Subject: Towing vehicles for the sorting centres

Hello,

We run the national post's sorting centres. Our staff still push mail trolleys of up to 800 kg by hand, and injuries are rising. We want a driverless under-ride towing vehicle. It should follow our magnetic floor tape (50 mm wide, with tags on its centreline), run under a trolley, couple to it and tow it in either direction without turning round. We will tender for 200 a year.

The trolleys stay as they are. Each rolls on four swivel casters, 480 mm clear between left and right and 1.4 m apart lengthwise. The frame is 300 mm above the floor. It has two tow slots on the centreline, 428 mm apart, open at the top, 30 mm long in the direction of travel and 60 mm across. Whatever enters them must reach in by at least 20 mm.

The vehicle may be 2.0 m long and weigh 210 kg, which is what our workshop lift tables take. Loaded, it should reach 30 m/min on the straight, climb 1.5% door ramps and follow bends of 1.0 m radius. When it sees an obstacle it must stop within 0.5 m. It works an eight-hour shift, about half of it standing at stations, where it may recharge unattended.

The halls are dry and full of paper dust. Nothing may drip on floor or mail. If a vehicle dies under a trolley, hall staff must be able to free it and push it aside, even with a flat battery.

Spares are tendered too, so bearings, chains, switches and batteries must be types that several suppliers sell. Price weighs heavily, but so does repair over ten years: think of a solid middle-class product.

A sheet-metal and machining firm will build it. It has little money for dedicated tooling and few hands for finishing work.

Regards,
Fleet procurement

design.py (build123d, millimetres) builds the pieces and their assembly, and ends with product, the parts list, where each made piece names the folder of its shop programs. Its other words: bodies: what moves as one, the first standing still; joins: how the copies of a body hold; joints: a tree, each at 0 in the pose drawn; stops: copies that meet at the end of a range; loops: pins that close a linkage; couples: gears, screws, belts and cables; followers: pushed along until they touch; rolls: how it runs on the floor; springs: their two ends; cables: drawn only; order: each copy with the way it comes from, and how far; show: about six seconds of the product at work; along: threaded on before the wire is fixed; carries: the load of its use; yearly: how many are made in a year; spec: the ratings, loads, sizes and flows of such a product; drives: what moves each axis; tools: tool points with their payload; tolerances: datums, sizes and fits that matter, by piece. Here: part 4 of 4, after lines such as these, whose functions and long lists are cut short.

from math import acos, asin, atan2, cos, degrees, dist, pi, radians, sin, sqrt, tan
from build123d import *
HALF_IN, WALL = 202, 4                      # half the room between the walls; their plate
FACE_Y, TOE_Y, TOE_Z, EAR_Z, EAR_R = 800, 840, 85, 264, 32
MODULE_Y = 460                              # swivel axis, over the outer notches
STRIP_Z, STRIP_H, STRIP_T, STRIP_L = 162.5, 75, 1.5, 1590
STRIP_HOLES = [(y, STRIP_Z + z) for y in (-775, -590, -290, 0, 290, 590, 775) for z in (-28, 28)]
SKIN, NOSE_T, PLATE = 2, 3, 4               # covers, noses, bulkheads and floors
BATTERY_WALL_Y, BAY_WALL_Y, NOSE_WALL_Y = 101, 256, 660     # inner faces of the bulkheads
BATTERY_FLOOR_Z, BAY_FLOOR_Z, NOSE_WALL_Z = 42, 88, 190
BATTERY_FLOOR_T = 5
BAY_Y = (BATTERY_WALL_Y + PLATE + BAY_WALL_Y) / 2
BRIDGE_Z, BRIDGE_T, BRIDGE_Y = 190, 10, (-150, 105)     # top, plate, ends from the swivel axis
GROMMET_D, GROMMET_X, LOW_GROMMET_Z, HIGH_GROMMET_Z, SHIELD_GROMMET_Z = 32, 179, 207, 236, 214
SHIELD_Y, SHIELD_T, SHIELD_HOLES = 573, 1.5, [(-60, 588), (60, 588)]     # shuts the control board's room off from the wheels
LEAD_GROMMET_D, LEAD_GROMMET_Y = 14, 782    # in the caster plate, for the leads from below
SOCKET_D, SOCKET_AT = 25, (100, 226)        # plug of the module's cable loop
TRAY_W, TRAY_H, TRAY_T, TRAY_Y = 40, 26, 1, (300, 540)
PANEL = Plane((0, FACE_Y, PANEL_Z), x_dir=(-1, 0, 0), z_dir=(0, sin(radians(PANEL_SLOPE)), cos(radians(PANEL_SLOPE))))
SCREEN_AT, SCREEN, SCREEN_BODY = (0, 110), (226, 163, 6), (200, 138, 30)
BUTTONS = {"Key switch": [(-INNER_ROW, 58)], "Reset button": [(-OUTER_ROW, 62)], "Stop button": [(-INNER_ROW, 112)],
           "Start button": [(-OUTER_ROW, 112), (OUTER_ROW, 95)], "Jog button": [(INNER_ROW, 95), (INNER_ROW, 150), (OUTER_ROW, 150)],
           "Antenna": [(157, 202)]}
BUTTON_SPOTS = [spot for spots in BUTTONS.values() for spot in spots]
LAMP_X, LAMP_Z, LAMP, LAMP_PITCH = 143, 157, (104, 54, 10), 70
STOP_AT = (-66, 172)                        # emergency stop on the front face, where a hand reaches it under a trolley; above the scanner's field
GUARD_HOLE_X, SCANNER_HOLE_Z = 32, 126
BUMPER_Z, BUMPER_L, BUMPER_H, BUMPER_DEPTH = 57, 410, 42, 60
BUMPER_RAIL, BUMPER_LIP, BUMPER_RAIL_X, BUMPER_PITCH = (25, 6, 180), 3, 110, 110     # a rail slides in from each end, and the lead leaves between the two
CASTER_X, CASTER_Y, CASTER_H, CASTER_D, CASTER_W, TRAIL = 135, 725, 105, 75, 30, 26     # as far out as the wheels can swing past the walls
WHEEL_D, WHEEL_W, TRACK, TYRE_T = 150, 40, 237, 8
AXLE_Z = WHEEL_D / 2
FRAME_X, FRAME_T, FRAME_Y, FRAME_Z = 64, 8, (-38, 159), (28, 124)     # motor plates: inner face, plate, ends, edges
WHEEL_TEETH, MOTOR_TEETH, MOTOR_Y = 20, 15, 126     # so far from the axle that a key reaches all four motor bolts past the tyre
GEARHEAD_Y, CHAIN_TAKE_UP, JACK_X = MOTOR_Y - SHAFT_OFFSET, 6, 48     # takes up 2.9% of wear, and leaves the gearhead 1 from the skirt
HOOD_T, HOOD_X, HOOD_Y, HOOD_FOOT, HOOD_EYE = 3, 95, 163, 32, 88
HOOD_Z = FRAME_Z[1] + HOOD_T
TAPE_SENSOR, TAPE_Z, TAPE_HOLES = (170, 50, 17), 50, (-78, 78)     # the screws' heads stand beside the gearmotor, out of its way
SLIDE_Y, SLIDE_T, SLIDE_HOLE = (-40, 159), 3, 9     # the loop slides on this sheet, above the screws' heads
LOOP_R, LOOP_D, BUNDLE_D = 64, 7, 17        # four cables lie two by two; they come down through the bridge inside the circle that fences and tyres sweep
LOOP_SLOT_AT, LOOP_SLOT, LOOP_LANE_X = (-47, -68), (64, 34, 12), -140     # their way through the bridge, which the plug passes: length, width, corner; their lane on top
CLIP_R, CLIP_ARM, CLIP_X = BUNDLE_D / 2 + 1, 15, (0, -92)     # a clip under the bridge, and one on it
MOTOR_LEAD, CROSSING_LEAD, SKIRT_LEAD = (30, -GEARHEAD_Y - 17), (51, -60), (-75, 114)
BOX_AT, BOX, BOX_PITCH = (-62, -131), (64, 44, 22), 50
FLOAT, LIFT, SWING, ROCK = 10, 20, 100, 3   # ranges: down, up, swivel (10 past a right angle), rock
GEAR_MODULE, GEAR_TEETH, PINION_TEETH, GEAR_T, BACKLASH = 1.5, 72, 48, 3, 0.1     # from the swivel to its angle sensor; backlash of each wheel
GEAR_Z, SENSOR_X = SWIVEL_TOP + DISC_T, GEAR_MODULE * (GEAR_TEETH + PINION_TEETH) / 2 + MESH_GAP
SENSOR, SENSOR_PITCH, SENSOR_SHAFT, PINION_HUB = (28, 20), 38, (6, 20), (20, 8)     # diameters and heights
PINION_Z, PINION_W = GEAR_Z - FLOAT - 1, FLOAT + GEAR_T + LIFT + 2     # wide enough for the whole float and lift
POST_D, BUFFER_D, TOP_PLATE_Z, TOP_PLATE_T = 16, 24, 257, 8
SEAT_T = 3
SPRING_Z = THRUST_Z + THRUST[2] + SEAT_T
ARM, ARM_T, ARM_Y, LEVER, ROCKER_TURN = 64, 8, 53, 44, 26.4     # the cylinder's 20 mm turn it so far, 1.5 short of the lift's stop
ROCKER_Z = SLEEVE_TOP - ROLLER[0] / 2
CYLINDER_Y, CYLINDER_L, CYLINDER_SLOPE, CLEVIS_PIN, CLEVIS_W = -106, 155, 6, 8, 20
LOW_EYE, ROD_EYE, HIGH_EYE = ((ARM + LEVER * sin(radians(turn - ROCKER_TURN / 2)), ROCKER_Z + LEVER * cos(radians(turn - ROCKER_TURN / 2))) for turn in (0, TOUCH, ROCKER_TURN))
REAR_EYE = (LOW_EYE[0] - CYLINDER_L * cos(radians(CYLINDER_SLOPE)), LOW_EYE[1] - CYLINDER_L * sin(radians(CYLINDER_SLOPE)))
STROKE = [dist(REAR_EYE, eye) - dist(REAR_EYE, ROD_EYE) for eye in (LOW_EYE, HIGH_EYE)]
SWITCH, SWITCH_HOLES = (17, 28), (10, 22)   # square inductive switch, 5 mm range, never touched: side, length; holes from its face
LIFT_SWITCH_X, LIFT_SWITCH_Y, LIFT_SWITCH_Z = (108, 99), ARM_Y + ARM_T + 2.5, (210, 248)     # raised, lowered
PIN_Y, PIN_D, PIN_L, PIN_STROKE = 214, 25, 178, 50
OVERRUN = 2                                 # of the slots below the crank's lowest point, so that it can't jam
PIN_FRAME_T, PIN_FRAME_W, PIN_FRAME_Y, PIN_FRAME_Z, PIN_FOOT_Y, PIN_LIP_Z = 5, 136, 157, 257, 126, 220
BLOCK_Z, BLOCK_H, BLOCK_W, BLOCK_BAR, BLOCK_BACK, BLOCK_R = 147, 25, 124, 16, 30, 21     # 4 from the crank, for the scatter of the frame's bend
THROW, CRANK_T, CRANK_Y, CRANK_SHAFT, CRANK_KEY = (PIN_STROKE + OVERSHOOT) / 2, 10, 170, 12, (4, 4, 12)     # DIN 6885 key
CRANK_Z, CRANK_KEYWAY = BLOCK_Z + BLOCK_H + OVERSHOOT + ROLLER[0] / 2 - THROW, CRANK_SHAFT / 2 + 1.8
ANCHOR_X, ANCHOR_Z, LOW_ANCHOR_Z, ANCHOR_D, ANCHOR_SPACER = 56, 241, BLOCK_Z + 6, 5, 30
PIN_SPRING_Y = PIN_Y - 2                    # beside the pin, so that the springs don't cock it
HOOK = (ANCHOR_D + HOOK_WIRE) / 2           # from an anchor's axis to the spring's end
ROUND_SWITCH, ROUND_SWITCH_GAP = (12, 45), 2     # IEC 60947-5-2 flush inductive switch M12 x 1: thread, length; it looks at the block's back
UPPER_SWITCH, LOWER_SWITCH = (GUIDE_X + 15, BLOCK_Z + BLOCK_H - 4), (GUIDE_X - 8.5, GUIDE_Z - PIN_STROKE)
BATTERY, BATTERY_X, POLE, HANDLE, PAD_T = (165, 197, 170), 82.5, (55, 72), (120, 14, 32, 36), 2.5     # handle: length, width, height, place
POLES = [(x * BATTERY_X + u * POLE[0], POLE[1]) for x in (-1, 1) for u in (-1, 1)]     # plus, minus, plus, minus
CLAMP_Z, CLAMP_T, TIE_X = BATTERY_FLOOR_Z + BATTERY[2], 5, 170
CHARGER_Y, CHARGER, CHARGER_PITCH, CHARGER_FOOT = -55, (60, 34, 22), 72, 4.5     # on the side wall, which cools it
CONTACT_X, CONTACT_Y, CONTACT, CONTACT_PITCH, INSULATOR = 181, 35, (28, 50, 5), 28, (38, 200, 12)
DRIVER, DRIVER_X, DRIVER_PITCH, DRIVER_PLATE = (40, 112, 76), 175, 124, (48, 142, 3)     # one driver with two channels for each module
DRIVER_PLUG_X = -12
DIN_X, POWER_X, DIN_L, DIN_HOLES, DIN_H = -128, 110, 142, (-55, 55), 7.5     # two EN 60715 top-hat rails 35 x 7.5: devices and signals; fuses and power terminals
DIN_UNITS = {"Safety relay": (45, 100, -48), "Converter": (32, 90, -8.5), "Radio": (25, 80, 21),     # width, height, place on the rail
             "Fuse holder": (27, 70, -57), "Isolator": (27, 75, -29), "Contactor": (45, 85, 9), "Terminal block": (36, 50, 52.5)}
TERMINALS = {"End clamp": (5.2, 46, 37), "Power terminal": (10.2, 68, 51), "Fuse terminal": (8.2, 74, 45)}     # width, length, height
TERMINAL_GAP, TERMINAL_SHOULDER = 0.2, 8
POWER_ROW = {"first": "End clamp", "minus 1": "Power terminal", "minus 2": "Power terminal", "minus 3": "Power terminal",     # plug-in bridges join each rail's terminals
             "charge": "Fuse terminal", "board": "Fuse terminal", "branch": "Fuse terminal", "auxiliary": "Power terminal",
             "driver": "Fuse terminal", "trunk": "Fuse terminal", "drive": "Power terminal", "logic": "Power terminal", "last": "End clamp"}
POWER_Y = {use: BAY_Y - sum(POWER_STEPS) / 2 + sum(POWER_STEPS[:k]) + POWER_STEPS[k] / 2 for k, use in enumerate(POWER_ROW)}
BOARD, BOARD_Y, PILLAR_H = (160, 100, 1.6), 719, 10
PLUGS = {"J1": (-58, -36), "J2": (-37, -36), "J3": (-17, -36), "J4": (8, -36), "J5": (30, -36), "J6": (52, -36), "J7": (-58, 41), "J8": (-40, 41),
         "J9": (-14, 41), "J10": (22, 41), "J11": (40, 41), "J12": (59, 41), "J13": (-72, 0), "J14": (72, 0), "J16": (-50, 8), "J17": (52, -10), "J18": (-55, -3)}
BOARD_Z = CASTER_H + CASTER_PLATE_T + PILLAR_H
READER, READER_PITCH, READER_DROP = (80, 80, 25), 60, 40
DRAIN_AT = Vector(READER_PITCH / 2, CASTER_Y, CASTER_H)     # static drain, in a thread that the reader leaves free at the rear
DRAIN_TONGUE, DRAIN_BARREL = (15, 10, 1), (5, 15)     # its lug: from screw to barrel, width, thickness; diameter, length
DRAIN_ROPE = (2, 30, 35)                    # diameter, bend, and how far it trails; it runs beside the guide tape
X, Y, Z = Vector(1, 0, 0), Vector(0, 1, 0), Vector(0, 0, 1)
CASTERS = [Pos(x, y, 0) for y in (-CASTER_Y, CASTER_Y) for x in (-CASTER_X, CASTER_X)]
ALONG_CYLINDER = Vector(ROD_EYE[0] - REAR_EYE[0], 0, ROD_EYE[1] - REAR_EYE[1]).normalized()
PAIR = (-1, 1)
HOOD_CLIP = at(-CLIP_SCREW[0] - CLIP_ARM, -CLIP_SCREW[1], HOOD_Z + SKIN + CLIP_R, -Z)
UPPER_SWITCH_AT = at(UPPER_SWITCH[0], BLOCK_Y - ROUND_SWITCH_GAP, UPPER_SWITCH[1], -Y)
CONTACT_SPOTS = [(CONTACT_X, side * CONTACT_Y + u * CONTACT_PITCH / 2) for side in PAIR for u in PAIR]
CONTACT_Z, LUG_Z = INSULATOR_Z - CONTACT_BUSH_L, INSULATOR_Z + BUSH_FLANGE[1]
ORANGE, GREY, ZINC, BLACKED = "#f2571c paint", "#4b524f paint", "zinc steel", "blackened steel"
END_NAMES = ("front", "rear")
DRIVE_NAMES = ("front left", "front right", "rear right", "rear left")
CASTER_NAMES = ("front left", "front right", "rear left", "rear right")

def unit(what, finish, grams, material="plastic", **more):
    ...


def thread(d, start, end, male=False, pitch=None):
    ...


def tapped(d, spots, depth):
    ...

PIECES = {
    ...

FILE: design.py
    "Module socket": unit("hybrid bulkhead socket with keyed angled plug M25, 24 V 6 x 15 A and signals", "aluminium", 120, "zinc",
                          threads=[thread(SOCKET_D, (0, 0, 0), (0, 0, -14), True, 1.5)]),
    **{name: unit("cable grommet 10 x 3", "black rubber", 1, "rubber") for name in ("Toe grommet", "Skirt grommet")},
    "Slot grommet": unit("edge protection profile for 10 mm plate, 175 long", "black rubber", 9, "rubber EPDM"),
    **{name: unit("rubber-lined P-clip 17 mm", ZINC, 8, "steel") for name in ("Loop clip", "Hood clip")},
    "Socket nut": unit("lock nut M25 x 1.5", "brass", 8, "brass", threads=[thread(SOCKET_D, (0, 0, 0), (0, 0, 4), pitch=1.5)]),
    "Pillar": unit("hexagon pillar M3 x 10", "brass", 2, "brass", threads=[thread(3, (0, 0, 0), (0, 0, -6), True), thread(3, (0, 0, PILLAR_H), (0, 0, 3))]),
    "Tag reader": unit("RFID tag reader 24 V 2 W RS-485", "#e0a010 plastic", 220),
    "Reader spacer": unit("nylon spacer 5.5 x 12 x 40", "white plastic", 4, "PA6"),
    "Drain lug": unit("static drain: angled ring lug M5 with 110 mm of 2 mm stainless wire rope", "steel", 4, "stainless steel"),
}

PIECES["Battery floor"]["threads"] = tapped(5, [(-TIE_X, 0), (TIE_X, 0)], BATTERY_FLOOR_T)


def of(k, *names):
    """The copies that belong to end, drive or caster k; (name, n) if it has n of them."""
    counted = [name if isinstance(name, tuple) else (name, 1) for name in names]
    return [f"{name}-{k * n + i + 1}" for name, n in counted for i in range(n)]


def one(k, name):
    return of(k, name)[0]


def power_row(e):
    """The terminals on end e's power rail, in their order."""
    kinds = list(POWER_ROW.values())
    return [of(e, (kind, kinds.count(kind)))[kinds[:k].count(kind)] for k, kind in enumerate(kinds)]


def world(e, x, y, z):
    """A point or direction of end e in the vehicle's frame."""
    return [x, y, z] if e else [-x, -y, z]


def on_module(e, x, y, z):
    return world(e, x, MODULE_Y + y, z)


def on_drive(k, x, y, z):
    return on_module(k // 2, *((-x, -y) if k % 2 else (x, y)), z)


BODIES, JOINS, JOINTS, STOPS, LOOPS, COUPLES, FOLLOWERS, SPRINGS, DRIVES = {"chassis": []}, [], [], [], [], [], [], [], []
WALL_MEMBERS = ("Battery bulkhead", "Bay bulkhead", "Nose bulkhead", "Bay floor", "Bridge", "Caster plate", "Nose")


def join(how, a, *others):
    JOINS.extend([a, b, how] for b in others)


def hinge(name, parent, body, point, axis, **more):
    JOINTS.append({"name": name, "type": "hinge", "on": parent, "moves": body, "at": point, "axis": axis, **more})


for e, end in enumerate(END_NAMES):
    # MAG welds of the chassis, the drive frame and the rocker, then what is stuck on, pressed in or snapped on
    join("weld", one(e, "Side wall"), *of(0, *WALL_MEMBERS), *of(1, *WALL_MEMBERS), "Battery floor-1", one(e, "Deck rail"))
    join("weld", one(e, "Battery bulkhead"), "Battery floor-1", one(e, "Bay floor"))
    join("weld", one(e, "Bay bulkhead"), one(e, "Bay floor"))
    join("weld", one(e, "Nose bulkhead"), one(e, "Caster plate"))
    join("weld", one(e, "Bridge"), *of(e, ("Rocker lug", 2), "Cylinder lug", ("Post", 3)))
    join("weld", one(e, "Nose"), *of(e, "Scanner shelf", "Scanner rail"))
    join("glue", one(e, "Battery pad"), one(e, "Battery bulkhead"))
    join("glue", one(e, "Loop slide"), *of(e, ("Loop fence", 2)))
    join("press", one(e, "Nose"), *of(e, ("Clinch nut", 4)))
    for plate in of(e, ("Cross plate", 2)):
        join("weld", plate, *of(e, ("Motor plate", 2), "Frame floor"))
    join("weld", one(e, "Rocker tube"), *of(e, ("Lift arm", 2), "Rocker lever"))
    join("press", one(e, "Rocker tube"), *of(e, ("Rocker bush", 2)))
    join("press", one(e, "Swivel shaft"), *of(e, ("Rock bush", 2), ("Disc dowel", 2)))
    join("press", one(e, "Sleeve"), one(e, "Swivel bush"))
    join("snap", one(2 * e, "DIN rail"), one(e, "Terminal block"), *[f"{name}-1" for name in list(DIN_UNITS)[3 * e:3 * e + 3]])
    join("snap", one(2 * e + 1, "DIN rail"), *power_row(e))
    for wall, grommets in (("Battery bulkhead", of(2 * e, ("Grommet", 2))), ("Bay bulkhead", of(2 * e + 1, ("Grommet", 2))),
                           ("Nose shield", of(e, ("Shield grommet", 2))), ("Caster plate", of(e, "Lead grommet")), ("Nose", of(e, "Toe grommet")),
                           ("Module hood", of(e, "Skirt grommet")), ("Bridge", of(e, "Slot grommet"))):
        for copy in grommets:
            join("snap", copy, one(e, wall))
    join("press", one(e, "Battery"), *of(e, ("Pole cover", 2)))

    swivel, frame, rocker, cylinder, ram, crank, pin = (f"{end} {name}" for name in ("swivel", "drive frame", "rocker", "lift cylinder", "lift rod", "crank", "tow pin"))
    BODIES[swivel] = of(e, "Swivel shaft", ("Rock bush", 2), "Lift disc", ("Disc dowel", 2), "Steering gear", ("Disc screw", 4), "Thrust bearing") + of(2 * e, "Spring seat")
    BODIES[frame] = of(e, ("Motor plate", 2), ("Cross plate", 2), "Frame floor", ("Stub axle", 2), ("Axle spacer", 2), ("Wheel bearing inner ring", 4), ("End washer", 2),
                       ("Axle bolt", 2), ("Gearmotor", 2), ("Motor washer", 8), ("Motor bolt", 8), ("Jack bolt", 2), ("Jack nut", 2), ("Chain", 2), "Module hood", ("Hood screw", 4),
                       ("Chain guard", 2), ("Chain guard screw", 4), ("Loop fence", 2), ("Tape sensor", 2), ("Tape sensor screw", 4),
                       "Loop slide", "Hood clip", "Hood clip screw", "Skirt grommet", "Junction box", ("Junction box screw", 2), "Rock pin", "Rock pin clip")
    BODIES[rocker] = of(e, "Rocker tube", ("Lift arm", 2), "Rocker lever", ("Rocker bush", 2), ("Lift roller", 2), ("Lift roller nut", 2)) + of(2 * e + 1, "Clevis pin", "Clevis pin clip")
    BODIES[cylinder], BODIES[ram] = of(e, "Lift cylinder"), of(e, "Lift cylinder rod")
    BODIES[crank] = of(e, "Pin motor shaft", "Crank key", "Crank", "Crank set screw", "Crank roller", "Crank roller nut")
    BODIES[pin] = of(e, "Tow pin", "Pin block", "Pin buffer", "Block set screw", ("Shoulder screw", 2)) + of(2 * e, ("Spring anchor", 2))
    BODIES[f"{end} steering sensor"] = of(e, "Steering sensor shaft", "Sensor pinion", "Pinion set screw")

    module, along = f"{end} module", world(e, 0, 1, 0)
    JOINTS.append({"name": module, "type": "turn-slide", "on": "chassis", "moves": swivel, "at": on_module(e, 0, 0, BRIDGE_Z), "axis": [0, 0, 1],
                   "range": {"slide": [-FLOAT, LIFT], "turn": [-SWING, SWING]}})
    hinge(f"{end} steering sensor", "chassis", f"{end} steering sensor", on_module(e, SENSOR_X, 0, PINION_Z), [0, 0, 1])
    COUPLES.append({"follows": f"{end} steering sensor", "drive": f"{module}.turn", "ratio": -GEAR_TEETH / PINION_TEETH, "between": of(e, "Sensor pinion", "Steering gear")})
    # It rocks on the floor too, as the floor rises and falls; over a level floor the whole range is free only when lifted
    hinge(f"{end} rock", swivel, frame, on_module(e, 0, 0, AXLE_Z), along, range=[-ROCK, ROCK], after={f"{end} lift": STROKE[1]})
    hinge(f"{end} rocker", "chassis", rocker, on_module(e, ARM, 0, ROCKER_Z), along)
    hinge(f"{end} cylinder pivot", "chassis", cylinder, on_module(e, REAR_EYE[0], CYLINDER_Y, REAR_EYE[1]), along)
    JOINTS.append({"name": f"{end} lift", "type": "slide", "on": cylinder, "moves": ram, "at": on_module(e, ROD_EYE[0], CYLINDER_Y, ROD_EYE[1]),
                   "axis": world(e, *ALONG_CYLINDER), "range": STROKE})
    LOOPS.append({"between": [ram, rocker], "at": on_module(e, ROD_EYE[0], CYLINDER_Y, ROD_EYE[1]), "axis": along})
    hinge(f"{end} crank", "chassis", crank, world(e, 0, CRANK_Y, CRANK_Z), along)
    JOINTS.append({"name": f"{end} pin", "type": "slide", "on": "chassis", "moves": pin, "at": world(e, 0, PIN_Y, PIN_FRAME_Z), "axis": [0, 0, 1], "range": [-PIN_STROKE - OVERRUN, 0]})
    FOLLOWERS.append({"joint": f"{end} pin", "between": of(e, "Pin block", "Crank roller"), "toward": 1})
    FOLLOWERS.append({"joint": f"{module}.slide", "between": [one(e, "Lift disc"), one(2 * e, "Lift roller")], "toward": -1})
    STOPS += [{"joint": f"{module}.slide", "at": -FLOAT, "between": of(e, "Lift disc", "Sleeve")},
              {"joint": f"{module}.slide", "at": LIFT, "between": of(e, "Swivel shaft", "Swivel bush")},
              {"joint": f"{module}.turn", "at": SWING, "between": [one(e, "Lift disc"), one(2 * e, "Swivel buffer")]},
              {"joint": f"{module}.turn", "at": -SWING, "between": [one(e, "Lift disc"), one(2 * e + 1, "Swivel buffer")]},
              *[{"joint": f"{end} rock", "at": side * ROCK, "between": of(e, "Frame floor", "Swivel shaft")} for side in PAIR],
              {"joint": f"{end} pin", "at": -PIN_STROKE - OVERRUN, "between": [one(2 * e, "Shoulder screw"), one(e, "Pin frame")]},
              {"joint": f"{end} pin", "at": 0, "between": of(e, "Pin buffer", "Linear bearing")}]
    SPRINGS.append({"copy": one(e, "Suspension spring"), "from": [swivel, on_module(e, 0, 0, SPRING_Z)], "to": ["chassis", on_module(e, 0, 0, TOP_PLATE_Z - SEAT_T)]})
    for side, spring in zip(PAIR, of(e, ("Pin spring", 2))):
        SPRINGS.append({"copy": spring, "from": [pin, world(e, side * ANCHOR_X, PIN_SPRING_Y, LOW_ANCHOR_Z - HOOK)],
                        "to": ["chassis", world(e, side * ANCHOR_X, PIN_SPRING_Y, ANCHOR_Z + HOOK)]})
    # Lift: 1,200 N at most. Crank: 2.7 N m for the springs, 6.3 with a trolley that leans on a dry pin with 215 N, 15 with 720 N.
    DRIVES += [{"joint": f"{end} lift", "by": of(e, "Lift cylinder", "Lift cylinder rod"), "rated": 2000, "peak": 2400, "speed": 4, "brake": True},
               {"joint": f"{end} crank", "by": of(e, "Pin motor", "Pin motor shaft"), "rated": 8, "peak": 16, "speed": 90, "brake": True}]

join("snap", "Vent plug-1", "Deck cover-1")
LENSES = ["Lit lamp lens-1", *of(0, ("Lamp lens", 3))]

for k, name in enumerate(DRIVE_NAMES):
    frame, wheel, motor = f"{END_NAMES[k // 2]} drive frame", f"{name} wheel", f"{name} motor"
    BODIES[wheel] = of(k, "Wheel hub", "Tyre", ("Wheel bearing outer ring", 2), "Hub circlip", "Wheel sprocket", ("Sprocket screw", 4))
    BODIES[motor] = of(k, "Gearmotor shaft", "Key", "Motor sprocket", "Sprocket set screw")
    join("press", one(k, "Motor plate"), one(k, "Stub axle"))
    join("press", one(k, "Wheel hub"), *of(k, ("Wheel bearing outer ring", 2)))
    join("overmould", one(k, "Tyre"), one(k, "Wheel hub"))
    hinge(wheel, frame, wheel, on_drive(k, TRACK / 2, 0, AXLE_Z), [1, 0, 0])
    hinge(motor, frame, motor, on_drive(k, FRAME_X, MOTOR_Y, AXLE_Z), [1, 0, 0])
    COUPLES.append({"follows": motor, "drive": wheel, "between": of(k, "Motor sprocket", "Wheel sprocket"), "belt": one(k, "Chain")})
    # 0.38 N m x 30 x 20 / 15 at 80%: the four wheels pull 640 N and grip 560 N; 75 rpm is 35 m/min
    DRIVES.append({"joint": wheel, "by": of(k, "Gearmotor", "Gearmotor shaft"), "rated": 12, "peak": 24, "speed": 450, "brake": True})

for k, name in enumerate(CASTER_NAMES):
    x, y, _ = CASTERS[k].position
    fork, wheel = f"{name} caster", f"{name} caster wheel"
    BODIES[fork], BODIES[wheel] = of(k, "Caster fork"), of(k, "Caster wheel")
    hinge(fork, "chassis", fork, [x, y, CASTER_H], [0, 0, 1])
    hinge(wheel, fork, wheel, [x, y + TRAIL, CASTER_D / 2], [1, 0, 0])


# ---------------------------------------------------------------- harness
# Rails:  24 V battery, 2 x 12 V 38 Ah -> 50 A fuse -> isolator -> auxiliary rail, and -> contactor -> drive rail; 10 mm2 as far as the rear power terminals.
#         Each pole has one lead. Every thinner lead begins at a fuse terminal; the two rows of terminals are alike, and the front one has two to spare.
#         Charging, 10 A (0.26 C): contacts -> 4 mm2 -> 15 A fuse and ideal diode -> 2.5 mm2 -> 15 A fuse -> auxiliary rail, so that this lead is fused at both ends
#         and the isolator cuts it. The contacts are dead away from the charger. The module's probe, in the lug on the minus pole, stops the charge above 45 C.
#         Drive rail, 24 V, 24 A rated and 40 A peak: rear row -> 25 A fuse -> 4 mm2 -> front row; each row -> 25 A fuse -> 4 mm2 -> its driver.
#         Auxiliary rail, 24 V, 8 A rated: rear row -> 20 A fuse -> 4 mm2 -> front row; each row -> 15 A fuse -> 1.5 mm2 -> J1 -> pin and lift motors,
#         which start one after the other with 7 A at most; front row -> 10 A fuse -> converter.
#         Logic rail, 24 V 6 A from the converter, 2.5 A used: boards, safety relay, contactor coil, radio, sensors, lamps, panels; 5 V 0.5 A on each board.
# Wheel motors, 6 A rated and 10 A peak, with their Hall sensors and brakes: a 15 A channel each, by socket, loop and junction box.
# The loop is four drag-chain cables, two of 3 x 1.5 mm2 and two of 9 x 0.25 mm2. Tape sensors: RS-485 in it. Drivers, touch panel, tag reader and radio are on that line too.
# Pin motor: relay K1, plug J3. Lift cylinder: relays K2 and K3, plug J4. Pin switches: J5. Lift switches: J6. Steering sensor: J17, the only 5 V plug, of a series of its own.
# Lamps: J7 and J12. Scanner: J9. Tag reader: J10. Touch panel or speaker: J11. Buttons and emergency stop: J13 and J14. Key: J18.
# Stop circuit, all by wire, past the controllers:
#         Emergency stops (J13), keys (J18) and bumpers (J8) lie in series in two channels, by J2 to the safety relay. After these, and after switching on,
#         it waits for a reset button: J13 -> J16 -> its reset input.
#         The relay has two ways to stop the wheels, and either closes the brakes: the drivers' safe torque off, and the contactor, whose mirror contact
#         must have closed before the next start. It also takes the feed (SAFE) from the coils of K1 to K3. The brakes open in no other way than by the drivers.
#         The scanners are obstacle sensors without a safety rating; emergency stops and bumpers are the rated stops. Each scanner's stop and ready outputs go
#         J9 -> J16 -> the relay, which chooses the field by the drivers' speed signals. Loaded, at the 30 m/min that the controllers allow, the vehicle stops in 0.10 + 0.30 m down a ramp; the field reaches 0.6 m.
#         Nothing watches the flanks, so the relay bars sideways travel. Both channels of each steering sensor go J17 -> J16 -> its analogue inputs. It stops the wheels
#         if the mean of the two angles passes 20 deg or either passes 45 deg, unless each module only swivels on the spot; over 15 deg it allows 20 m/min.
# Key:    run: J18 -> J16 -> the converter's remote input. With neither key at run the converter is off, and with it the contactor and every load.
#         Off and rescue open both channels of the stop circuit, so the drives are dead and the brakes shut whatever the other key says. Rescue feeds the jog buttons from the
#         auxiliary rail, through the third contacts of both emergency stops in series. While held, each button pulls in its own relay, without converter or controller
#         and down to 19 V: pins down, modules up, and the vehicle is pushed out on its casters.
#         With no power at all the pins are pressed down against their springs, and a long 6 mm key through each side wall winds the modules up.
CABLES = []
BLACK, RED, SIGNAL = "black rubber", "red plastic", "grey plastic"
LANE_X, LANE_Z = 7, 4                       # of the cables that lie side by side in a grommet or tray
CROSSING_Y, SIGNAL_Y, REAR_Y = 243, 251, 111     # where cables cross a pin bay: power and signals before the pin, thin leads behind its motor


def rounded(corners, r):
    """Points and directions along straight runs that are joined by bends of radius r."""
    corners = [Vector(p) for p in corners]
    runs = [(b - a).normalized() for a, b in zip(corners, corners[1:])]
    path = [(corners[0], runs[0])]
    for corner, before, after in zip(corners[1:], runs, runs[1:]):
        half = radians(before.get_angle(after)) / 2
        middle = corner + (after - before).normalized() * r * (1 / cos(half) - 1)
        path += [(corner - before * r * tan(half), before), (middle, (before + after).normalized()), (corner + after * r * tan(half), after)]
    return path + [(corners[-1], runs[-1])]


def lead(e, d, finish, *corners, body="chassis"):
    CABLES.append({"d": d, "finish": finish, "through": [[body, world(e, *p), world(e, *way)] for p, way in rounded(corners, 3.2 * d)]})


def terminal(name, side, along=0, row=0):
    """On the inner (1) or outer (-1) shoulder of a rail device; row 1 lies at its edge, row -1 by its head."""
    _, height, place = DIN_UNITS[name]
    return Vector(DIN_X + side * (34 + 7 * row), BAY_Y + place + along, BAY_FLOOR_Z + height - 20)


def power_terminal(use, side):
    """On the inner (1) or outer (-1) shoulder of a terminal in the power row."""
    return Vector(POWER_X - side * 27, POWER_Y[use], BAY_FLOOR_Z + TERMINALS[POWER_ROW[use]][2] - TERMINAL_SHOULDER)


def plug(name):
    return Vector(PLUGS[name][0], BOARD_Y + PLUGS[name][1], BOARD_Z + BOARD[2])


def driver_plug(n, along=0):
    """Supply (-1), signals (0) or motors (1)."""
    return Vector(DRIVER_X + DRIVER_PLUG_X, BAY_Y + 34 * n + along, BAY_FLOOR_Z + DRIVER_PLATE[2] + DRIVER[2] + 10)


def above(point, z):
    return point.X, point.Y, z


def lane(side, u, v):
    return side * GROMMET_X + u * LANE_X, LOW_GROMMET_Z + v * LANE_Z


def to_board(side, u, v, name, way=0):
    """From a lane of the tray, up through the nose shield's grommet, across its floor and down to a plug."""
    x, z = lane(side, u, v)
    high, low, end = SHIELD_GROMMET_Z + v * LANE_Z, BRIDGE_Z + SHIELD_T + 7 + 3 * v, plug(name) + (way, 0, 0)
    down = [above(end, low)] if end.Y < NOSE_WALL_Y + 30 else [(end.X, NOSE_WALL_Y + 14, low), above(end, 165)]
    return [(x, TRAY_Y[1] - 25, z), (x, TRAY_Y[1] + 10, high), (x, SHIELD_Y + 16, high), (x - side * 40, 620 + 7 * side * u, low), (end.X, 634 + 7 * side * u, low), *down, end]


def jumper(e, d, finish, start, end, z):
    lead(e, d, finish, start, above(start, z), above(end, z), end)


def from_row(use, z):
    """From a terminal of the power row up to z, and to where cables cross the bay; from the nearest ones they rise aslant."""
    start = power_terminal(use, 1)
    return [start, *([above(start, z)] if CROSSING_Y - start.Y > 50 else []), (start.X, CROSSING_Y, z)]


def over_bay(e, d, use, z, end):
    lead(e, d, RED, *from_row(use, z), (end.X, CROSSING_Y, z), above(end, z), end)


def heading(turn, dip=0):
    return Vector(cos(radians(turn)), sin(radians(turn)), -tan(radians(dip))).normalized()


for e, end in enumerate(END_NAMES):
    block, frame, m = "Terminal block", f"{end} drive frame", Vector(0, MODULE_Y, 0)
    # on the module; the leads of the far motor and tape sensor run under the hood, so that the loop has the top to itself
    box, under_hood, x = m + Vector(*BOX_AT, HOOD_Z + BOX[2] / 2), FRAME_Z[1] - 12, CROSSING_LEAD[0] - 4
    inlet = box + (BOX[0] / 2, 0, 0)
    lead(e, 8, BLACK, m + (-20, GEARHEAD_Y - 41, under_hood), m + (x, 44, under_hood), m + (x, -35, under_hood), m + (x, -76, box.Z), (x, box.Y + 17, box.Z), inlet + 17 * Y, body=frame)
    lead(e, 8, BLACK, m + (MOTOR_LEAD[0] + 8, MOTOR_LEAD[1], AXLE_Z + 43), m + (MOTOR_LEAD[0] - 12, MOTOR_LEAD[1], box.Z), (inlet.X, m.Y + MOTOR_LEAD[1], box.Z), body=frame)
    sensor_y, sensor_z, x, z = HOOD_Y + TAPE_SENSOR[2] / 2, TAPE_Z + TAPE_SENSOR[1] / 2, CROSSING_LEAD[0] + 6, FRAME_Z[1] - 4
    lead(e, 4, SIGNAL, m + (SKIRT_LEAD[0], sensor_y, sensor_z), m + (SKIRT_LEAD[0], HOOD_Y + 15, SKIRT_LEAD[1]), m + (SKIRT_LEAD[0], HOOD_Y - 12, SKIRT_LEAD[1]),
         m + (SKIRT_LEAD[0], HOOD_Y - 30, z), m + (SKIRT_LEAD[0], 56, z), m + (x, 56, z), m + (x, -46, z), m + (x, -74, box.Z - 5), (x, box.Y - 12, box.Z - 5), inlet + (0, -12, -5), body=frame)
    lead(e, 4, SIGNAL, (box.X, m.Y - sensor_y, sensor_z), (box.X, m.Y - sensor_y, box.Z), box + (0, -BOX[1] / 2, 0), body=frame)
    # The loop runs over the bridge, clear of the tyres, and down through its grommet between two clips. Its free 450 mm lie on the slide between the fences,
    # and end in the clip on the hood, which takes the pull off the plugs. No cable bends tighter than R55 there (7.9 diameters), or than R62 in travel.
    plug_y, top, bottom, lying = BAY_WALL_Y + PLATE + 22, BRIDGE_Z + CLIP_R, BRIDGE_Z - BRIDGE_T - CLIP_R, HOOD_Z + SKIN + SLIDE_T + LOOP_D
    fixed = rounded([(SOCKET_AT[0] - 22, plug_y, SOCKET_AT[1]), (0, plug_y, SOCKET_AT[1]), (-60, plug_y, top), (LOOP_LANE_X, plug_y, top), m + (LOOP_LANE_X, -LOOP_R, top),
                     m + (CLIP_X[1] + 26, -LOOP_R, top), m + (CLIP_X[0] - 26, -LOOP_R, bottom), m + (CLIP_X[0] + 6, -LOOP_R, bottom)], 6 * LOOP_D)
    fixed.append((m + (48, -52, bottom - 6), heading(33, 14)))
    turning = [(m + (x, y, lying), heading(turn)) for x, y, turn in ((71, 68, 125), (21, 98, 173), (-35, 82, 216), (-70, 35, 248), (-82, -24, 266))]
    clip = m + HOOD_CLIP.position
    turning += [(clip + 6 * Y, -Y), (Vector(clip.X, box.Y + BOX[1] / 2, clip.Z), -Y)]
    for u in PAIR:
        for v, finish in zip(PAIR, (BLACK, SIGNAL)):
            through = []
            for body, path in (("chassis", fixed), (frame, turning)):
                for p, way in path:
                    beside = Z.cross(way).normalized()
                    through.append([body, world(e, *(p + (beside * u + way.cross(beside) * v) * LOOP_D / 2)), world(e, *way)])
            CABLES.append({"d": LOOP_D, "finish": finish, "through": through})
    # in the pin bay; the driver's signal lead carries the bus, safe torque off and speed
    socket = Vector(SOCKET_AT[0], BAY_WALL_Y + PLATE - 14, SOCKET_AT[1])
    jumper(e, 4, RED, power_terminal("driver", -1), driver_plug(-1, 5), 194)
    jumper(e, 4, BLACK, power_terminal("minus 2", -1), driver_plug(-1, -5), 194)
    for u in PAIR:
        start = driver_plug(1, 5 * u)
        lead(e, 8, BLACK, start, above(start, socket.Z), (socket.X + 5 * u, start.Y, socket.Z), socket + 5 * u * X)
    start = driver_plug(0, 6)
    lead(e, 4, SIGNAL, start, above(start, socket.Z - 9), (socket.X, start.Y, socket.Z - 9), socket - 9 * Z)
    start, stop = driver_plug(0, -6), terminal(block, 1, 14, -1)
    lead(e, 6, SIGNAL, start, above(start, 206), (POWER_X, start.Y, 206), (POWER_X, SIGNAL_Y + 1, 200), (stop.X, SIGNAL_Y + 1, 200), stop)
    # along the trays to the board
    x, z = lane(-1, -1, -1)
    lead(e, 7, BLACK, *from_row("board", 200), (-115, CROSSING_Y, 200), (-150, 210, 200), (x, 210, z), *to_board(-1, -1, -1, "J1"))
    for u, name in ((0, "J16"), (1, "J2")):
        x, z = lane(-1, u, -1)
        start = terminal(block, -1, -5, 1 - u)
        lead(e, 6, SIGNAL, start, (x, start.Y, z), *to_board(-1, u, -1, name))
    x, z = lane(-1, 1, 1)
    lead(e, 5, BLACK, (-19.5, PIN_FRAME_Y - 20, 250), (-90, PIN_FRAME_Y - 20, 250), (-100, 200, 240), (x, 215, z), *to_board(-1, 1, 1, "J3"))
    x, z = lane(1, -1, 1)
    motor_end = m + (REAR_EYE[0], CYLINDER_Y - 38, REAR_EYE[1]) + ALONG_CYLINDER * 112
    lead(e, 5, BLACK, motor_end, (120, motor_end.Y, motor_end.Z), (x, motor_end.Y + 50, z + 18), (x, motor_end.Y + 110, z), *to_board(1, -1, 1, "J4"))
    tail = PIN_FRAME_Y - SWITCH[0] / 2
    x, z = lane(1, -1, -1)
    start = UPPER_SWITCH_AT.position - ROUND_SWITCH[1] * Y
    lead(e, 3, SIGNAL, start, (start.X, REAR_Y + 6, start.Z), (start.X, REAR_Y + 6, z), (start.X + 30, REAR_Y, z), (x, REAR_Y, z), *to_board(1, -1, -1, "J5", 3))
    x, z = lane(1, 0, -1)
    lead(e, 3, SIGNAL, (LOWER_SWITCH[0] - SWITCH[1], tail, LOWER_SWITCH[1]), (-30, tail, LOWER_SWITCH[1]), (-30, REAR_Y, LOWER_SWITCH[1]), (-30, REAR_Y, 192),
         (x, REAR_Y, 192), (x, 160, z), *to_board(1, 0, -1, "J5", -3))
    for u, side, place, height in zip((0, 1), PAIR, LIFT_SWITCH_X, LIFT_SWITCH_Z):
        x, z = lane(1, u, 1)
        start = m + (place, side * (LIFT_SWITCH_Y + SWITCH[1]), height)
        turn = start.Y + side * 11
        lead(e, 3, SIGNAL, start, (start.X, turn, height), (140, turn, height), (140, MODULE_Y + side * 25, 230), (x, MODULE_Y + side * 10, 224), (x, MODULE_Y + 35, z), *to_board(1, u, 1, "J6", 3 - 6 * u))
    x, z = lane(1, 1, -1)
    lead(e, 3, SIGNAL, m + (SENSOR_X + SENSOR[0] / 2, 0, BRIDGE_Z + 8), m + (132, 0, BRIDGE_Z + 8), m + (150, 0, 222), m + (x, 0, 222), (x, MODULE_Y + 30, z), *to_board(1, 1, -1, "J17"))
    # in the nose
    for side, name in zip(PAIR, ("J7", "J12")):
        lead(e, 4, BLACK, (side * LAMP_X, FACE_Y, LAMP_Z), (side * LAMP_X, plug(name).Y, LAMP_Z), above(plug(name), LAMP_Z), plug(name))
    scanner_z = SCANNER_HOLE_Z + 4
    lead(e, 5, SIGNAL, (0, FACE_Y, scanner_z), (0, FACE_Y - 16, scanner_z), (6, FACE_Y - 20, 166), above(plug("J9") - 7 * X, 166), plug("J9") - 7 * X)
    lead(e, 4, BLACK, (0, TOE_Y + BUMPER_LIP + BUMPER_RAIL[1] + 1, BUMPER_Z), (-2, LEAD_GROMMET_Y, BUMPER_Z), (-2, LEAD_GROMMET_Y, 119), (-26, 780, 150), above(plug("J8"), 150), plug("J8"))
    lead(e, 4, SIGNAL, plug("J11"), above(plug("J11"), 155), PANEL.from_local_coords((0, SCREEN_AT[1], -32) if e else (-40, 80, -SCREEN_BODY[2])))
    for side, name in zip(PAIR, ("J13", "J14")):
        row = sorted((s, x) for x, s in BUTTON_SPOTS if x * side > 0 and (x, s) not in BUTTONS["Antenna"] + BUTTONS["Key switch"])
        for k, (s, x) in enumerate(row):
            start = plug(name) + (0, 6 - 3.5 * k, 0)
            foot, below = (PANEL.from_local_coords((x, s, -z)) for z in (36, 48))
            way_in = [(side * (4 * k - 119), NOSE_WALL_Y + 14, below.Z)] if foot.Y < NOSE_WALL_Y else []
            lead(e, 3, SIGNAL, start, above(start, 150), *way_in, below, foot)
    foot, below = (PANEL.from_local_coords((*BUTTONS["Key switch"][0], -z)) for z in (36, 50))
    lead(e, 4, SIGNAL, plug("J18"), above(plug("J18"), 150), below, foot)
    start, foot = plug("J13") + (0, -4.5, 0), Vector(STOP_AT[0], FACE_Y - 36, STOP_AT[1])
    lead(e, 3, RED, start, above(start, foot.Z), foot)
    if not e:
        reader_z = CASTER_H - READER_DROP - 12
        lead(e, 4, SIGNAL, (2, CASTER_Y + READER[1] / 2, reader_z), (2, LEAD_GROMMET_Y, reader_z), (2, LEAD_GROMMET_Y, 119), (10, 786, 150), above(plug("J10"), 150), plug("J10"))

# Battery bay. Only the leads on the poles cross the batteries; all others lie under the deck rails, so that the batteries lift straight out.
POLE_Z, HIGH = CLAMP_Z + 8, HIGH_GROMMET_Z
PLUS_POLE, LINK_START, LINK_END, MINUS_POLE = (Vector(x, y, POLE_Z) for x, y in POLES)
HIGH_LANES = {"power": (-7, 0), "charge": (8.5, 0), "minus": (1.5, -8.5), "signals": (1.5, 8.5), "antenna": (-6.5, 9.5)}     # in the grommets on the +X side


def high_lane(name, y):
    return GROMMET_X + HIGH_LANES[name][0], y, HIGH + HIGH_LANES[name][1]


def in_front(*corners):
    """Corners in the front bay, for a lead that begins in the rear one."""
    return [world(0, *corner) for corner in corners]


lead(1, 8, BLACK, LINK_START + 5 * X, LINK_END - 5 * X)
lead(1, 8, RED, PLUS_POLE - 5 * X, (6 - GROMMET_X, POLE[1], HIGH + 3), (6 - GROMMET_X, 132, HIGH + 3), terminal("Fuse holder", -1))
MINUS_END, CHARGE_END = power_terminal("minus 1", 1), power_terminal("charge", -1)
lead(1, 8, BLACK, MINUS_POLE + 5 * X, high_lane("minus", POLE[1]), high_lane("minus", MINUS_END.Y), above(MINUS_END, 190), MINUS_END)
for source, sink in (("Fuse holder", "Isolator"), ("Isolator", "Contactor")):
    jumper(1, 8, RED, terminal(source, 1, -5), terminal(sink, -1, row=-1), 202)
over_bay(1, 8, "auxiliary", 190, terminal("Isolator", 1, 8, 1))
over_bay(1, 8, "drive", 180, terminal("Contactor", 1, -2, -1))
jumper(1, 4, SIGNAL, terminal("Contactor", -1, 12, 1), terminal("Terminal block", -1, 10, -1), 176)     # coil and mirror contact
# Each contact's lug lies between its bush and the spring washer.
CHARGE_IN, CHARGE_OUT = (Vector(HALF_IN - 12, CHARGER_Y + 14, STRIP_Z + side * CHARGER[1] / 2) for side in PAIR)
stud_z = CONTACT_Z - CONTACT[2] + 25
lead(1, 6, RED, (*CONTACT_SPOTS[0], stud_z), (*CONTACT_SPOTS[0], 100), above(CHARGE_IN, 120), CHARGE_IN)
lead(1, 6, BLACK, (*CONTACT_SPOTS[3], stud_z), (*CONTACT_SPOTS[3], STRIP_Z), (CHARGE_IN.X, CHARGER_Y + CHARGER[0] / 2, STRIP_Z))
lead(1, 8, BLACK, CHARGE_OUT, high_lane("charge", CHARGE_OUT.Y), high_lane("charge", 122), (190, CHARGE_END.Y, 214), above(CHARGE_END, 210), CHARGE_END)
lead(1, 3, SIGNAL, CHARGE_OUT + 10 * Y, above(CHARGE_OUT + 10 * Y, 204), (188, 30, 208), (172, 52, POLE_Z), (MINUS_POLE.X, 52, POLE_Z), MINUS_POLE - 5 * Y)     # temperature probe
# From the rear bay to the front one: drive, auxiliary and logic rails with their minus, 4 x 4 mm2; stop circuit, keys, steering angles and bus
TRUNK_START = power_terminal("trunk", -1)
lead(1, 12, BLACK, TRUNK_START, above(TRUNK_START, HIGH), high_lane("power", 130), high_lane("power", -135),
     *in_front((-95, CROSSING_Y, 211), *from_row("minus 3", 211)[::-1]))
SIGNAL_START, SIGNAL_END = terminal("Terminal block", 1, 13, 1), terminal("Terminal block", -1, 11, -0.8)
lead(1, 9, SIGNAL, SIGNAL_START, (SIGNAL_START.X, SIGNAL_Y - 1, 150), (146, SIGNAL_Y - 1, 150), (146, SIGNAL_Y - 1, 252), (178, 160, 252), high_lane("signals", 125), high_lane("signals", -150),
     *in_front(above(SIGNAL_END, 244), SIGNAL_END))
# front rail
over_bay(0, 6, "branch", 190, terminal("Converter", 1, -8, 1))
over_bay(0, 6, "logic", 180, terminal("Converter", 1, 8, 1))
jumper(0, 5, RED, terminal("Converter", -1, 0, 1), terminal("Safety relay", -1, 0, 1), 190)
for name, d, side, row, along, z in (("Safety relay", 9, 1, -0.8, -11, 200), ("Converter", 5, -1, -1, -13, 184), ("Radio", 4, 1, 1, 2, 166)):
    jumper(0, d, SIGNAL, terminal(name, side, row=row), terminal("Terminal block", side, along, row), z)
ANTENNA_FOOT, ANTENNA_BEND = (PANEL.from_local_coords((*BUTTONS["Antenna"][0], -z)) for z in (36, 47))
COAX_X, COAX_Z = lane(-1, -1, 1)
TO_ANTENNA = [(COAX_X, 235, COAX_Z), *to_board(-1, -1, 1, "J1")[:3], (COAX_X, ANTENNA_BEND.Y + 14, ANTENNA_BEND.Z), ANTENNA_BEND, ANTENNA_FOOT]
lead(0, 3, BLACK, terminal("Radio", -1, 0, 1), above(terminal("Radio", -1, 0, 1), COAX_Z), *TO_ANTENNA)
RADIO, COAX_HIGH = terminal("Radio", -1, -8, 1), HIGH + HIGH_LANES["antenna"][1]
lead(1, 3, BLACK, *in_front(RADIO, above(RADIO, 228), (RADIO.X, 160, COAX_HIGH + 2)), high_lane("antenna", -130), high_lane("antenna", REAR_Y + 6), (60, REAR_Y, COAX_HIGH), (-100, REAR_Y, COAX_HIGH),
     (COAX_X, 130, COAX_HIGH + 4), (COAX_X, 190, COAX_HIGH), *TO_ANTENNA)
# All eight tyres insulate, so a rope trails on the floor and drains the chassis, through its lug and the screw in its bare thread
DRAIN_START = DRAIN_AT + (DRAIN_TONGUE[0], 0, -DRAIN_BARREL[1])
DRAIN_FOOT = above(DRAIN_START, DRAIN_ROPE[0] / 2)
CABLES.append({"d": DRAIN_ROPE[0], "finish": "steel",
               "through": [["chassis", list(p), list(way)] for p, way in rounded([DRAIN_START, DRAIN_FOOT, DRAIN_FOOT + DRAIN_ROPE[2] * Y], DRAIN_ROPE[1])]})


# ---------------------------------------------------------------- order of assembly
# Weldments are coated before anything is screwed to them. Every screw and plain nut goes in with medium thread locker.
def put(copies, way=None, travel=40):
    return {"put": copies, "from": list(way), "travel": travel} if way else {"put": copies}


def group(name, steps, way=None, travel=40):
    """Built on the bench, then fitted as one."""
    return [{"group": name, "steps": steps}, put(["@" + name], way, travel)]


def ways(e):
    """Across, toward the nose, and out of the control panel, for end e."""
    return Vector(world(e, 1, 0, 0)), Vector(world(e, 0, 1, 0)), Vector(world(e, *PANEL.z_dir))


def chassis_steps():
    steps = [put(["Side wall-1"]), put(["Deck rail-1"], X)]
    for e, end in enumerate(END_NAMES):
        _, out, up = ways(e)
        steps += [put(of(e, name), X) for name in ("Battery bulkhead", "Bay bulkhead", "Nose bulkhead")]
        steps += [put(of(e, "Bay floor"), -Z, 60), put(of(e, "Caster plate"), -Z, 90)]
        steps += group(f"{end} bridge", [put(of(e, "Bridge")), put(of(e, ("Rocker lug", 2), "Cylinder lug", ("Post", 3)), Z)], X)
        steps += group(f"{end} nose", [put(of(e, "Nose")), put(of(e, ("Clinch nut", 4)), -up, 20), put(of(e, "Scanner shelf"), out, 80), put(of(e, "Scanner rail"), out)], out, 100)
    return steps + [put(["Battery floor-1"], -Z), put(["Deck rail-2"], Z), put(["Side wall-2"], X)]

def wheel_steps(k):
    out = Vector(world(k // 2, -1 if k % 2 else 1, 0, 0))
    bearings = [put(of(2 * k + i, "Wheel bearing inner ring", "Wheel bearing outer ring"), out, 50) for i in (0, 1)]
    wheel = [put(of(k, "Wheel hub")), {"put": of(k, "Tyre"), "in_place": "poured"}, *bearings, put(of(k, "Hub circlip"), out),
             put(of(k, "Wheel sprocket"), -out), put(of(k, ("Sprocket screw", 4)), -out)]
    return [put(of(k, ("Motor washer", 4)), out), put(of(k, ("Motor bolt", 4)), out), put(of(k, "Key"), Z, 60), put(of(k, "Motor sprocket"), out),
            put(of(k, "Sprocket set screw"), Z.cross(out)), put(of(k, "Axle spacer"), out, 80),
            *group(f"{DRIVE_NAMES[k]} wheel unit", wheel, out, 80), put(of(k, "End washer"), out), put(of(k, "Axle bolt"), out),
            {"put": of(k, "Chain"), "in_place": "opened"}]     # then the jack bolt tensions it, and the motor bolts are tightened


def module_steps(e):
    side, out, _ = ways(e)
    a, b, end = 2 * e, 2 * e + 1, END_NAMES[e]
    shaft = [put(of(e, "Swivel shaft")), put(of(a, "Rock bush"), out), put(of(b, "Rock bush"), -out), put(of(e, ("Disc dowel", 2)), Z)]
    hood = [put(of(e, "Module hood")), put(of(e, "Skirt grommet"), out, 20), put(of(e, "Junction box"), Z), put(of(e, ("Junction box screw", 2)), -Z)]
    jacks = []
    for k, way in ((a, out), (b, -out)):
        jacks += [put(of(k, "Jack nut"), way), put(of(k, "Jack bolt"), way, 55)]
        hood += [put(of(k, "Tape sensor"), way), put(of(k, ("Tape sensor screw", 2)), -way)]
    module = [put(of(e, "Frame floor")), put(of(a, "Cross plate"), out), put(of(b, "Cross plate"), -out), put(of(a, "Motor plate"), side), put(of(b, "Motor plate"), -side),
              {"put": of(a, "Stub axle"), "path": [list(-side * 68), [0, 0, 80]]}, {"put": of(b, "Stub axle"), "path": [list(side * 68), [0, 0, 80]]},
              *group(f"{end} swivel unit", shaft, Z, 80), put(of(e, "Rock pin"), -out, 80), put(of(e, "Rock pin clip"), Z, 60),
              *jacks, put(of(a, "Gearmotor", "Gearmotor shaft"), -side, 200), put(of(b, "Gearmotor", "Gearmotor shaft"), side, 200),
              *wheel_steps(a), *wheel_steps(b), *group(f"{end} hood", hood, Z, 220), put(of(e, ("Loop fence", 2)), Z), put(of(e, ("Hood screw", 4)), Z),
              put(of(e, "Loop slide"), Z, 110), put(of(e, "Hood clip"), Z), put(of(e, "Hood clip screw"), Z),
              put(of(e, ("Chain guard", 2)), -Z, 110), put(of(e, ("Chain guard screw", 4)), -Z)]
    return [put(of(e, "Slot grommet"), Z, 90), *group(f"{end} sleeve", [put(of(e, "Sleeve")), put(of(e, "Swivel bush"), -Z, 90)], -Z, 200), put(of(e, ("Sleeve screw", 4)), -Z),
            put(of(3 * e, "Loop clip"), -Z, 180), put(of(3 * e, "Loop clip screw"), -Z, 180), *group(f"{end} drive module", module, -Z, 240)]


def lift_steps(e):
    side, out, _ = ways(e)
    a, b, end = 2 * e, 2 * e + 1, END_NAMES[e]
    rocker = [put(of(e, "Rocker tube")), put(of(a, "Lift arm"), -out, 90), put(of(b, "Lift arm"), out), put(of(e, "Rocker lever"), -out),
              put(of(a, "Rocker bush"), -out), put(of(b, "Rocker bush"), out), put(of(a, "Lift roller"), out), put(of(b, "Lift roller"), -out),
              put(of(a, "Lift roller nut"), -out, 20), put(of(b, "Lift roller nut"), out, 20)]
    switches = []
    for k in (a, b):
        switch = [put(of(k, "Switch bracket")), put(of(k, "Lift limit switch"), -side), put(of(k, ("Lift switch screw", 2)), -side),
                  put(of(k, ("Lift switch washer", 2)), side), put(of(k, ("Lift switch nut", 2)), side)]
        switches += group(f"{DRIVE_NAMES[k]} lift switch", switch, Z, 90)
    trays = [{"put": [tray], "path": [list(side * -u * 24), [0, 0, 100]]} for u, tray in zip(PAIR, of(e, ("Cable tray", 2)))]
    # The free spring holds the top plate 25 above the posts, where its screws already grip by 12: they load and unload it themselves.
    return [*trays, put(of(e, ("Tray screw", 4)), Z, 90), *[put(of(e, (name, 3))[1:], Z, 90) for name in ("Loop clip", "Loop clip screw")],
            *group(f"{end} rocker unit", rocker, Z, 100), put(of(e, "Rocker pin"), out, 215), put(of(e, ("Rocker pin clip", 2)), Z),
            put(of(e, "Lift cylinder", "Lift cylinder rod"), Z, 80), put(of(e, ("Clevis pin", 2)), -out, 30), put(of(e, ("Clevis pin clip", 2)), Z),
            put(of(e, "Lift disc"), Z, 60), put(of(e, "Steering gear"), Z, 60), put(of(e, ("Disc screw", 4)), Z),
            put(of(e, "Steering sensor", "Steering sensor shaft"), Z, 90), put(of(e, ("Steering sensor screw", 2)), Z, 90), put(of(e, "Sensor pinion"), Z, 70),
            put(of(e, "Pinion set screw"), side), put(of(e, "Thrust bearing"), Z, 190), put(of(a, "Spring seat"), Z, 190),
            put(of(e, "Suspension spring"), Z, 190), put(of(b, "Spring seat"), Z), put(of(e, ("Swivel buffer", 2)), Z, 90),
            put(of(e, "Top plate"), Z), put(of(e, ("Post screw", 3)), Z, 60), *switches, put(of(e, ("Bracket screw", 4)), Z, 90)]


def pin_steps(e):
    side, out, _ = ways(e)
    a, b, end = 2 * e, 2 * e + 1, END_NAMES[e]
    crank = [put(of(e, "Crank")), put(of(e, "Crank roller"), out), put(of(e, "Crank roller nut"), -out)]
    block = [put(of(e, "Pin block")), put(of(a, ("Spring anchor", 2)), out)]
    pin = [put(of(e, "Pin frame")), put(of(e, "Pin motor", "Pin motor shaft"), -out, 60), put(of(e, ("Pin motor screw", 4)), out), put(of(e, "Crank key"), Z, 20),
           *group(f"{end} crank unit", crank, out, 110), put(of(e, "Crank set screw"), -Z),
           put(of(e, ("Anchor spacer", 2)), -out, 20), put(of(b, ("Spring anchor", 2)), -out, 20),
           put(of(e, "Linear bearing"), Z, 70), put(of(e, "Wiper"), Z), put(of(e, "Pin bezel"), Z), put(of(e, ("Bezel screw", 4)), Z),
           *group(f"{end} block", block, out, 110), put(of(e, ("Shoulder screw", 2)), -out, 60), put(of(e, "Pin buffer"), out, 80), put(of(e, "Tow pin"), Z, 150), put(of(e, "Block set screw"), out),
           put(of(a, "Pin spring"), -side), put(of(b, "Pin spring"), side), put(of(e, "Pin limit switch"), -out, 50), put(of(e, ("Pin switch screw", 2)), -out),
           put(of(e, "Pin top switch"), -out, 50), put(of(e, "Top switch nut"), -out)]
    return [*group(f"{end} pin unit", pin, Z, 200), put(of(a, ("Pin frame screw", 2)), -Z), put(of(b, ("Pin frame screw", 2)), out)]


def nose_steps(e):
    side, out, _ = ways(e)
    casters = [put(of(k, "Caster top", "Caster fork", "Caster wheel"), -Z, 90) for k in (2 * e, 2 * e + 1)]
    bumper = [put(of(e, "Bumper")), put(of(2 * e, "Bumper rail"), -side, 200), put(of(2 * e + 1, "Bumper rail"), side, 200)]
    return [put(of(e, "Toe grommet"), out, 20), *group(f"{END_NAMES[e]} bumper", bumper, out), put(of(e, ("Bumper screw", 4)), -out),
            put(of(e, "Scanner"), Z, 130), put(of(e, ("Scanner screw", 2)), -out), put(of(e, "Scanner hood"), out), put(of(e, ("Scanner hood screw", 2)), -out),
            *[put([lamp, lens], out) for lamp, lens in zip(of(e, ("Lamp", 2)), LENSES[2 * e:])], put(of(e, ("Lamp screw", 4)), -out), *casters, put(of(e, ("Caster bolt", 8)), -Z, 110)]


def electric_steps(e):
    side, out, _ = ways(e)
    drivers = [{"put": of(e, name), "path": [[0, 0, 60], list(-side * 22), [0, 0, 140]]} for name in ("Driver plate", "Motor driver")]     # past the deck rail
    shield = [put(of(e, "Nose shield")), put(of(e, ("Shield grommet", 2)), out, 20)]
    return [put(of(e, ("Grommet", 4)), out, 20), put(of(e, "Lead grommet"), Z, 20), *drivers, put(of(e, ("Driver screw", 2)), Z, 200),
            put(of(e, ("DIN rail", 2)), Z, 200), put(of(e, ("Rail screw", 4)), Z), put(of(e, "Terminal block") + [f"{name}-1" for name in list(DIN_UNITS)[3 * e:3 * e + 3]], Z, 200),
            put(power_row(e)[::2], Z, 200), put(power_row(e)[1::2], Z, 200), put(of(e, "Module socket"), out, 20), put(of(e, "Socket nut"), -out, 20),
            put(of(e, ("Pillar", 4)), Z, 180), put(of(e, "Control board"), Z, 180), put(of(e, ("Board screw", 4)), Z, 180),
            *group(f"{END_NAMES[e]} shield", shield, Z, 100), put(of(e, ("Shield screw", 2)), Z, 90)]


def cover_steps(e):
    side, out, up = ways(e)
    panel = [put(of(e, "Control panel")), put(of(e, *[(name, len(spots)) for name, spots in BUTTONS.items()]), up, 60), put(of(e, ("Button nut", len(BUTTON_SPOTS))), -up, 50)]
    if e:
        speaker = [put(["Speaker panel-1"]), put(["Speaker-1"], -up), put(of(0, ("Speaker screw", 4)), up)]
        panel += [*group("speaker unit", speaker, up, 60), put(of(0, ("Speaker panel screw", 4)), up), put(of(0, ("Speaker panel nut", 4)), -up)]
    else:
        panel += [put(["Touch panel-1"], up, 60), put(of(0, ("Touch panel screw", 4)), -up)]
    return [put(of(e, "Emergency stop"), out, 60), put(of(e, "Stop nut"), -out, 50),     # after the control board, which passes behind it
            *group(f"{END_NAMES[e]} console", panel, up, 110), put(of(e, ("Panel screw", 4)), up), put(of(e, "Deck cover"), Z, 70),
            put(of(e, "Side strip"), side), put(of(e, ("Strip screw", len(STRIP_HOLES))), side)]


CONTACTS = [put(["Contact insulator-1"]), put(of(0, ("Charge contact", 2)), -Z), put(of(0, ("Contact bush", 4)), Z), put(of(0, ("Contact screw", 4)), -Z),
            put(of(0, ("Lug washer", 4)), Z), put(of(0, ("Lug nut", 4)), Z)]
ORDER = [*chassis_steps(), *[step for steps in (nose_steps, pin_steps, module_steps, lift_steps, electric_steps) for e in (0, 1) for step in steps(e)],
         put(of(0, ("Reader spacer", 2)), -Z, 90), put(["Tag reader-1"], -Z, 60), put(of(0, ("Reader screw", 2)), -Z, 90), put(["Drain lug-1"], -Z), put(["Drain screw-1"], -Z),
         *group("charging unit", CONTACTS, -Z), put(of(0, ("Insulator screw", 3)), -Z), put(["Charge module-1"], -X), put(of(0, ("Charge module screw", 2)), -X),
         put(of(0, ("Tie rod", 2)), Z, 250), put(of(0, ("Tie rod sleeve", 2)), Z, 250), put(["Battery pad-1"], Y), put(["Battery pad-2"], -Y),
         put(["Battery-1"], Z, 250), put(["Battery-2"], Z, 250), put(["Battery clamp-1"], Z, 80), put(of(0, ("Tie rod nut", 2)), Z, 60),
         put(of(0, ("Pole cover", 4)), Z, 60),
         *cover_steps(0), *cover_steps(1), put(["Battery lid-1"], Z), put(of(0, ("Deck screw", 20)), Z), put(["Vent plug-1"], Z)]


def both(joint, value):
    return {f"{end} {joint}": value for end in END_NAMES}


product = {
    "name": "Two-way under-ride towing AGV",
    "yearly": 200,
    "pieces": PIECES, "bodies": BODIES, "joins": JOINS, "joints": JOINTS, "stops": STOPS, "loops": LOOPS, "couples": COUPLES, "followers": FOLLOWERS,
    "springs": SPRINGS, "cables": CABLES, "drives": DRIVES, "order": ORDER,
    "rolls": {"along": [0, -1, 0], "wheels": [[f"{name} wheel", one(k, "Tyre")] for k, name in enumerate(DRIVE_NAMES)]
              + [[f"{name} caster wheel", one(k, "Caster wheel")] for k, name in enumerate(CASTER_NAMES)]},
    # The trolley's 800 kg stay on its own casters: the pins only pull, and are rated above what the wheels grip.
    "tools": [{"on": one(e, "Tow pin"), "at": world(e, 0, PIN_Y, BLOCK_Z + PIN_L), "payload_kg": 0} for e in (0, 1)],
    "carries": [{"on": ["Tow pin-1"], "newtons": 720, "way": [0, 1, 0]}],
    # Shaft, disc and gear are screwed together on the bench, reamed through for their two dowels, numbered, and stay a set.
    "tolerances": {"together": [["Swivel shaft", "Lift disc"], ["Swivel shaft", "Steering gear"], ["Lift disc", "Steering gear"]]},
    "spec": {"size": [2 * (TOE_Y + BUMPER_DEPTH), 420, BLOCK_Z + PIN_L], "grams": 180000, "volts": 24, "watts": 600},
    "show": [{"light": True, "move": {"roll": 400}, "seconds": 1.2},
             {"move": both("crank", 180), "seconds": 0.8},
             {"move": {"roll": 0}, "seconds": 1.2},
             {"move": {"front module.turn": 90, "rear module.turn": -90}, "seconds": 1},
             {"move": both("module.turn", 0) | both("crank", 360), "seconds": 1},
             {"move": both("lift", STROKE[1]), "seconds": 0.8}],
}
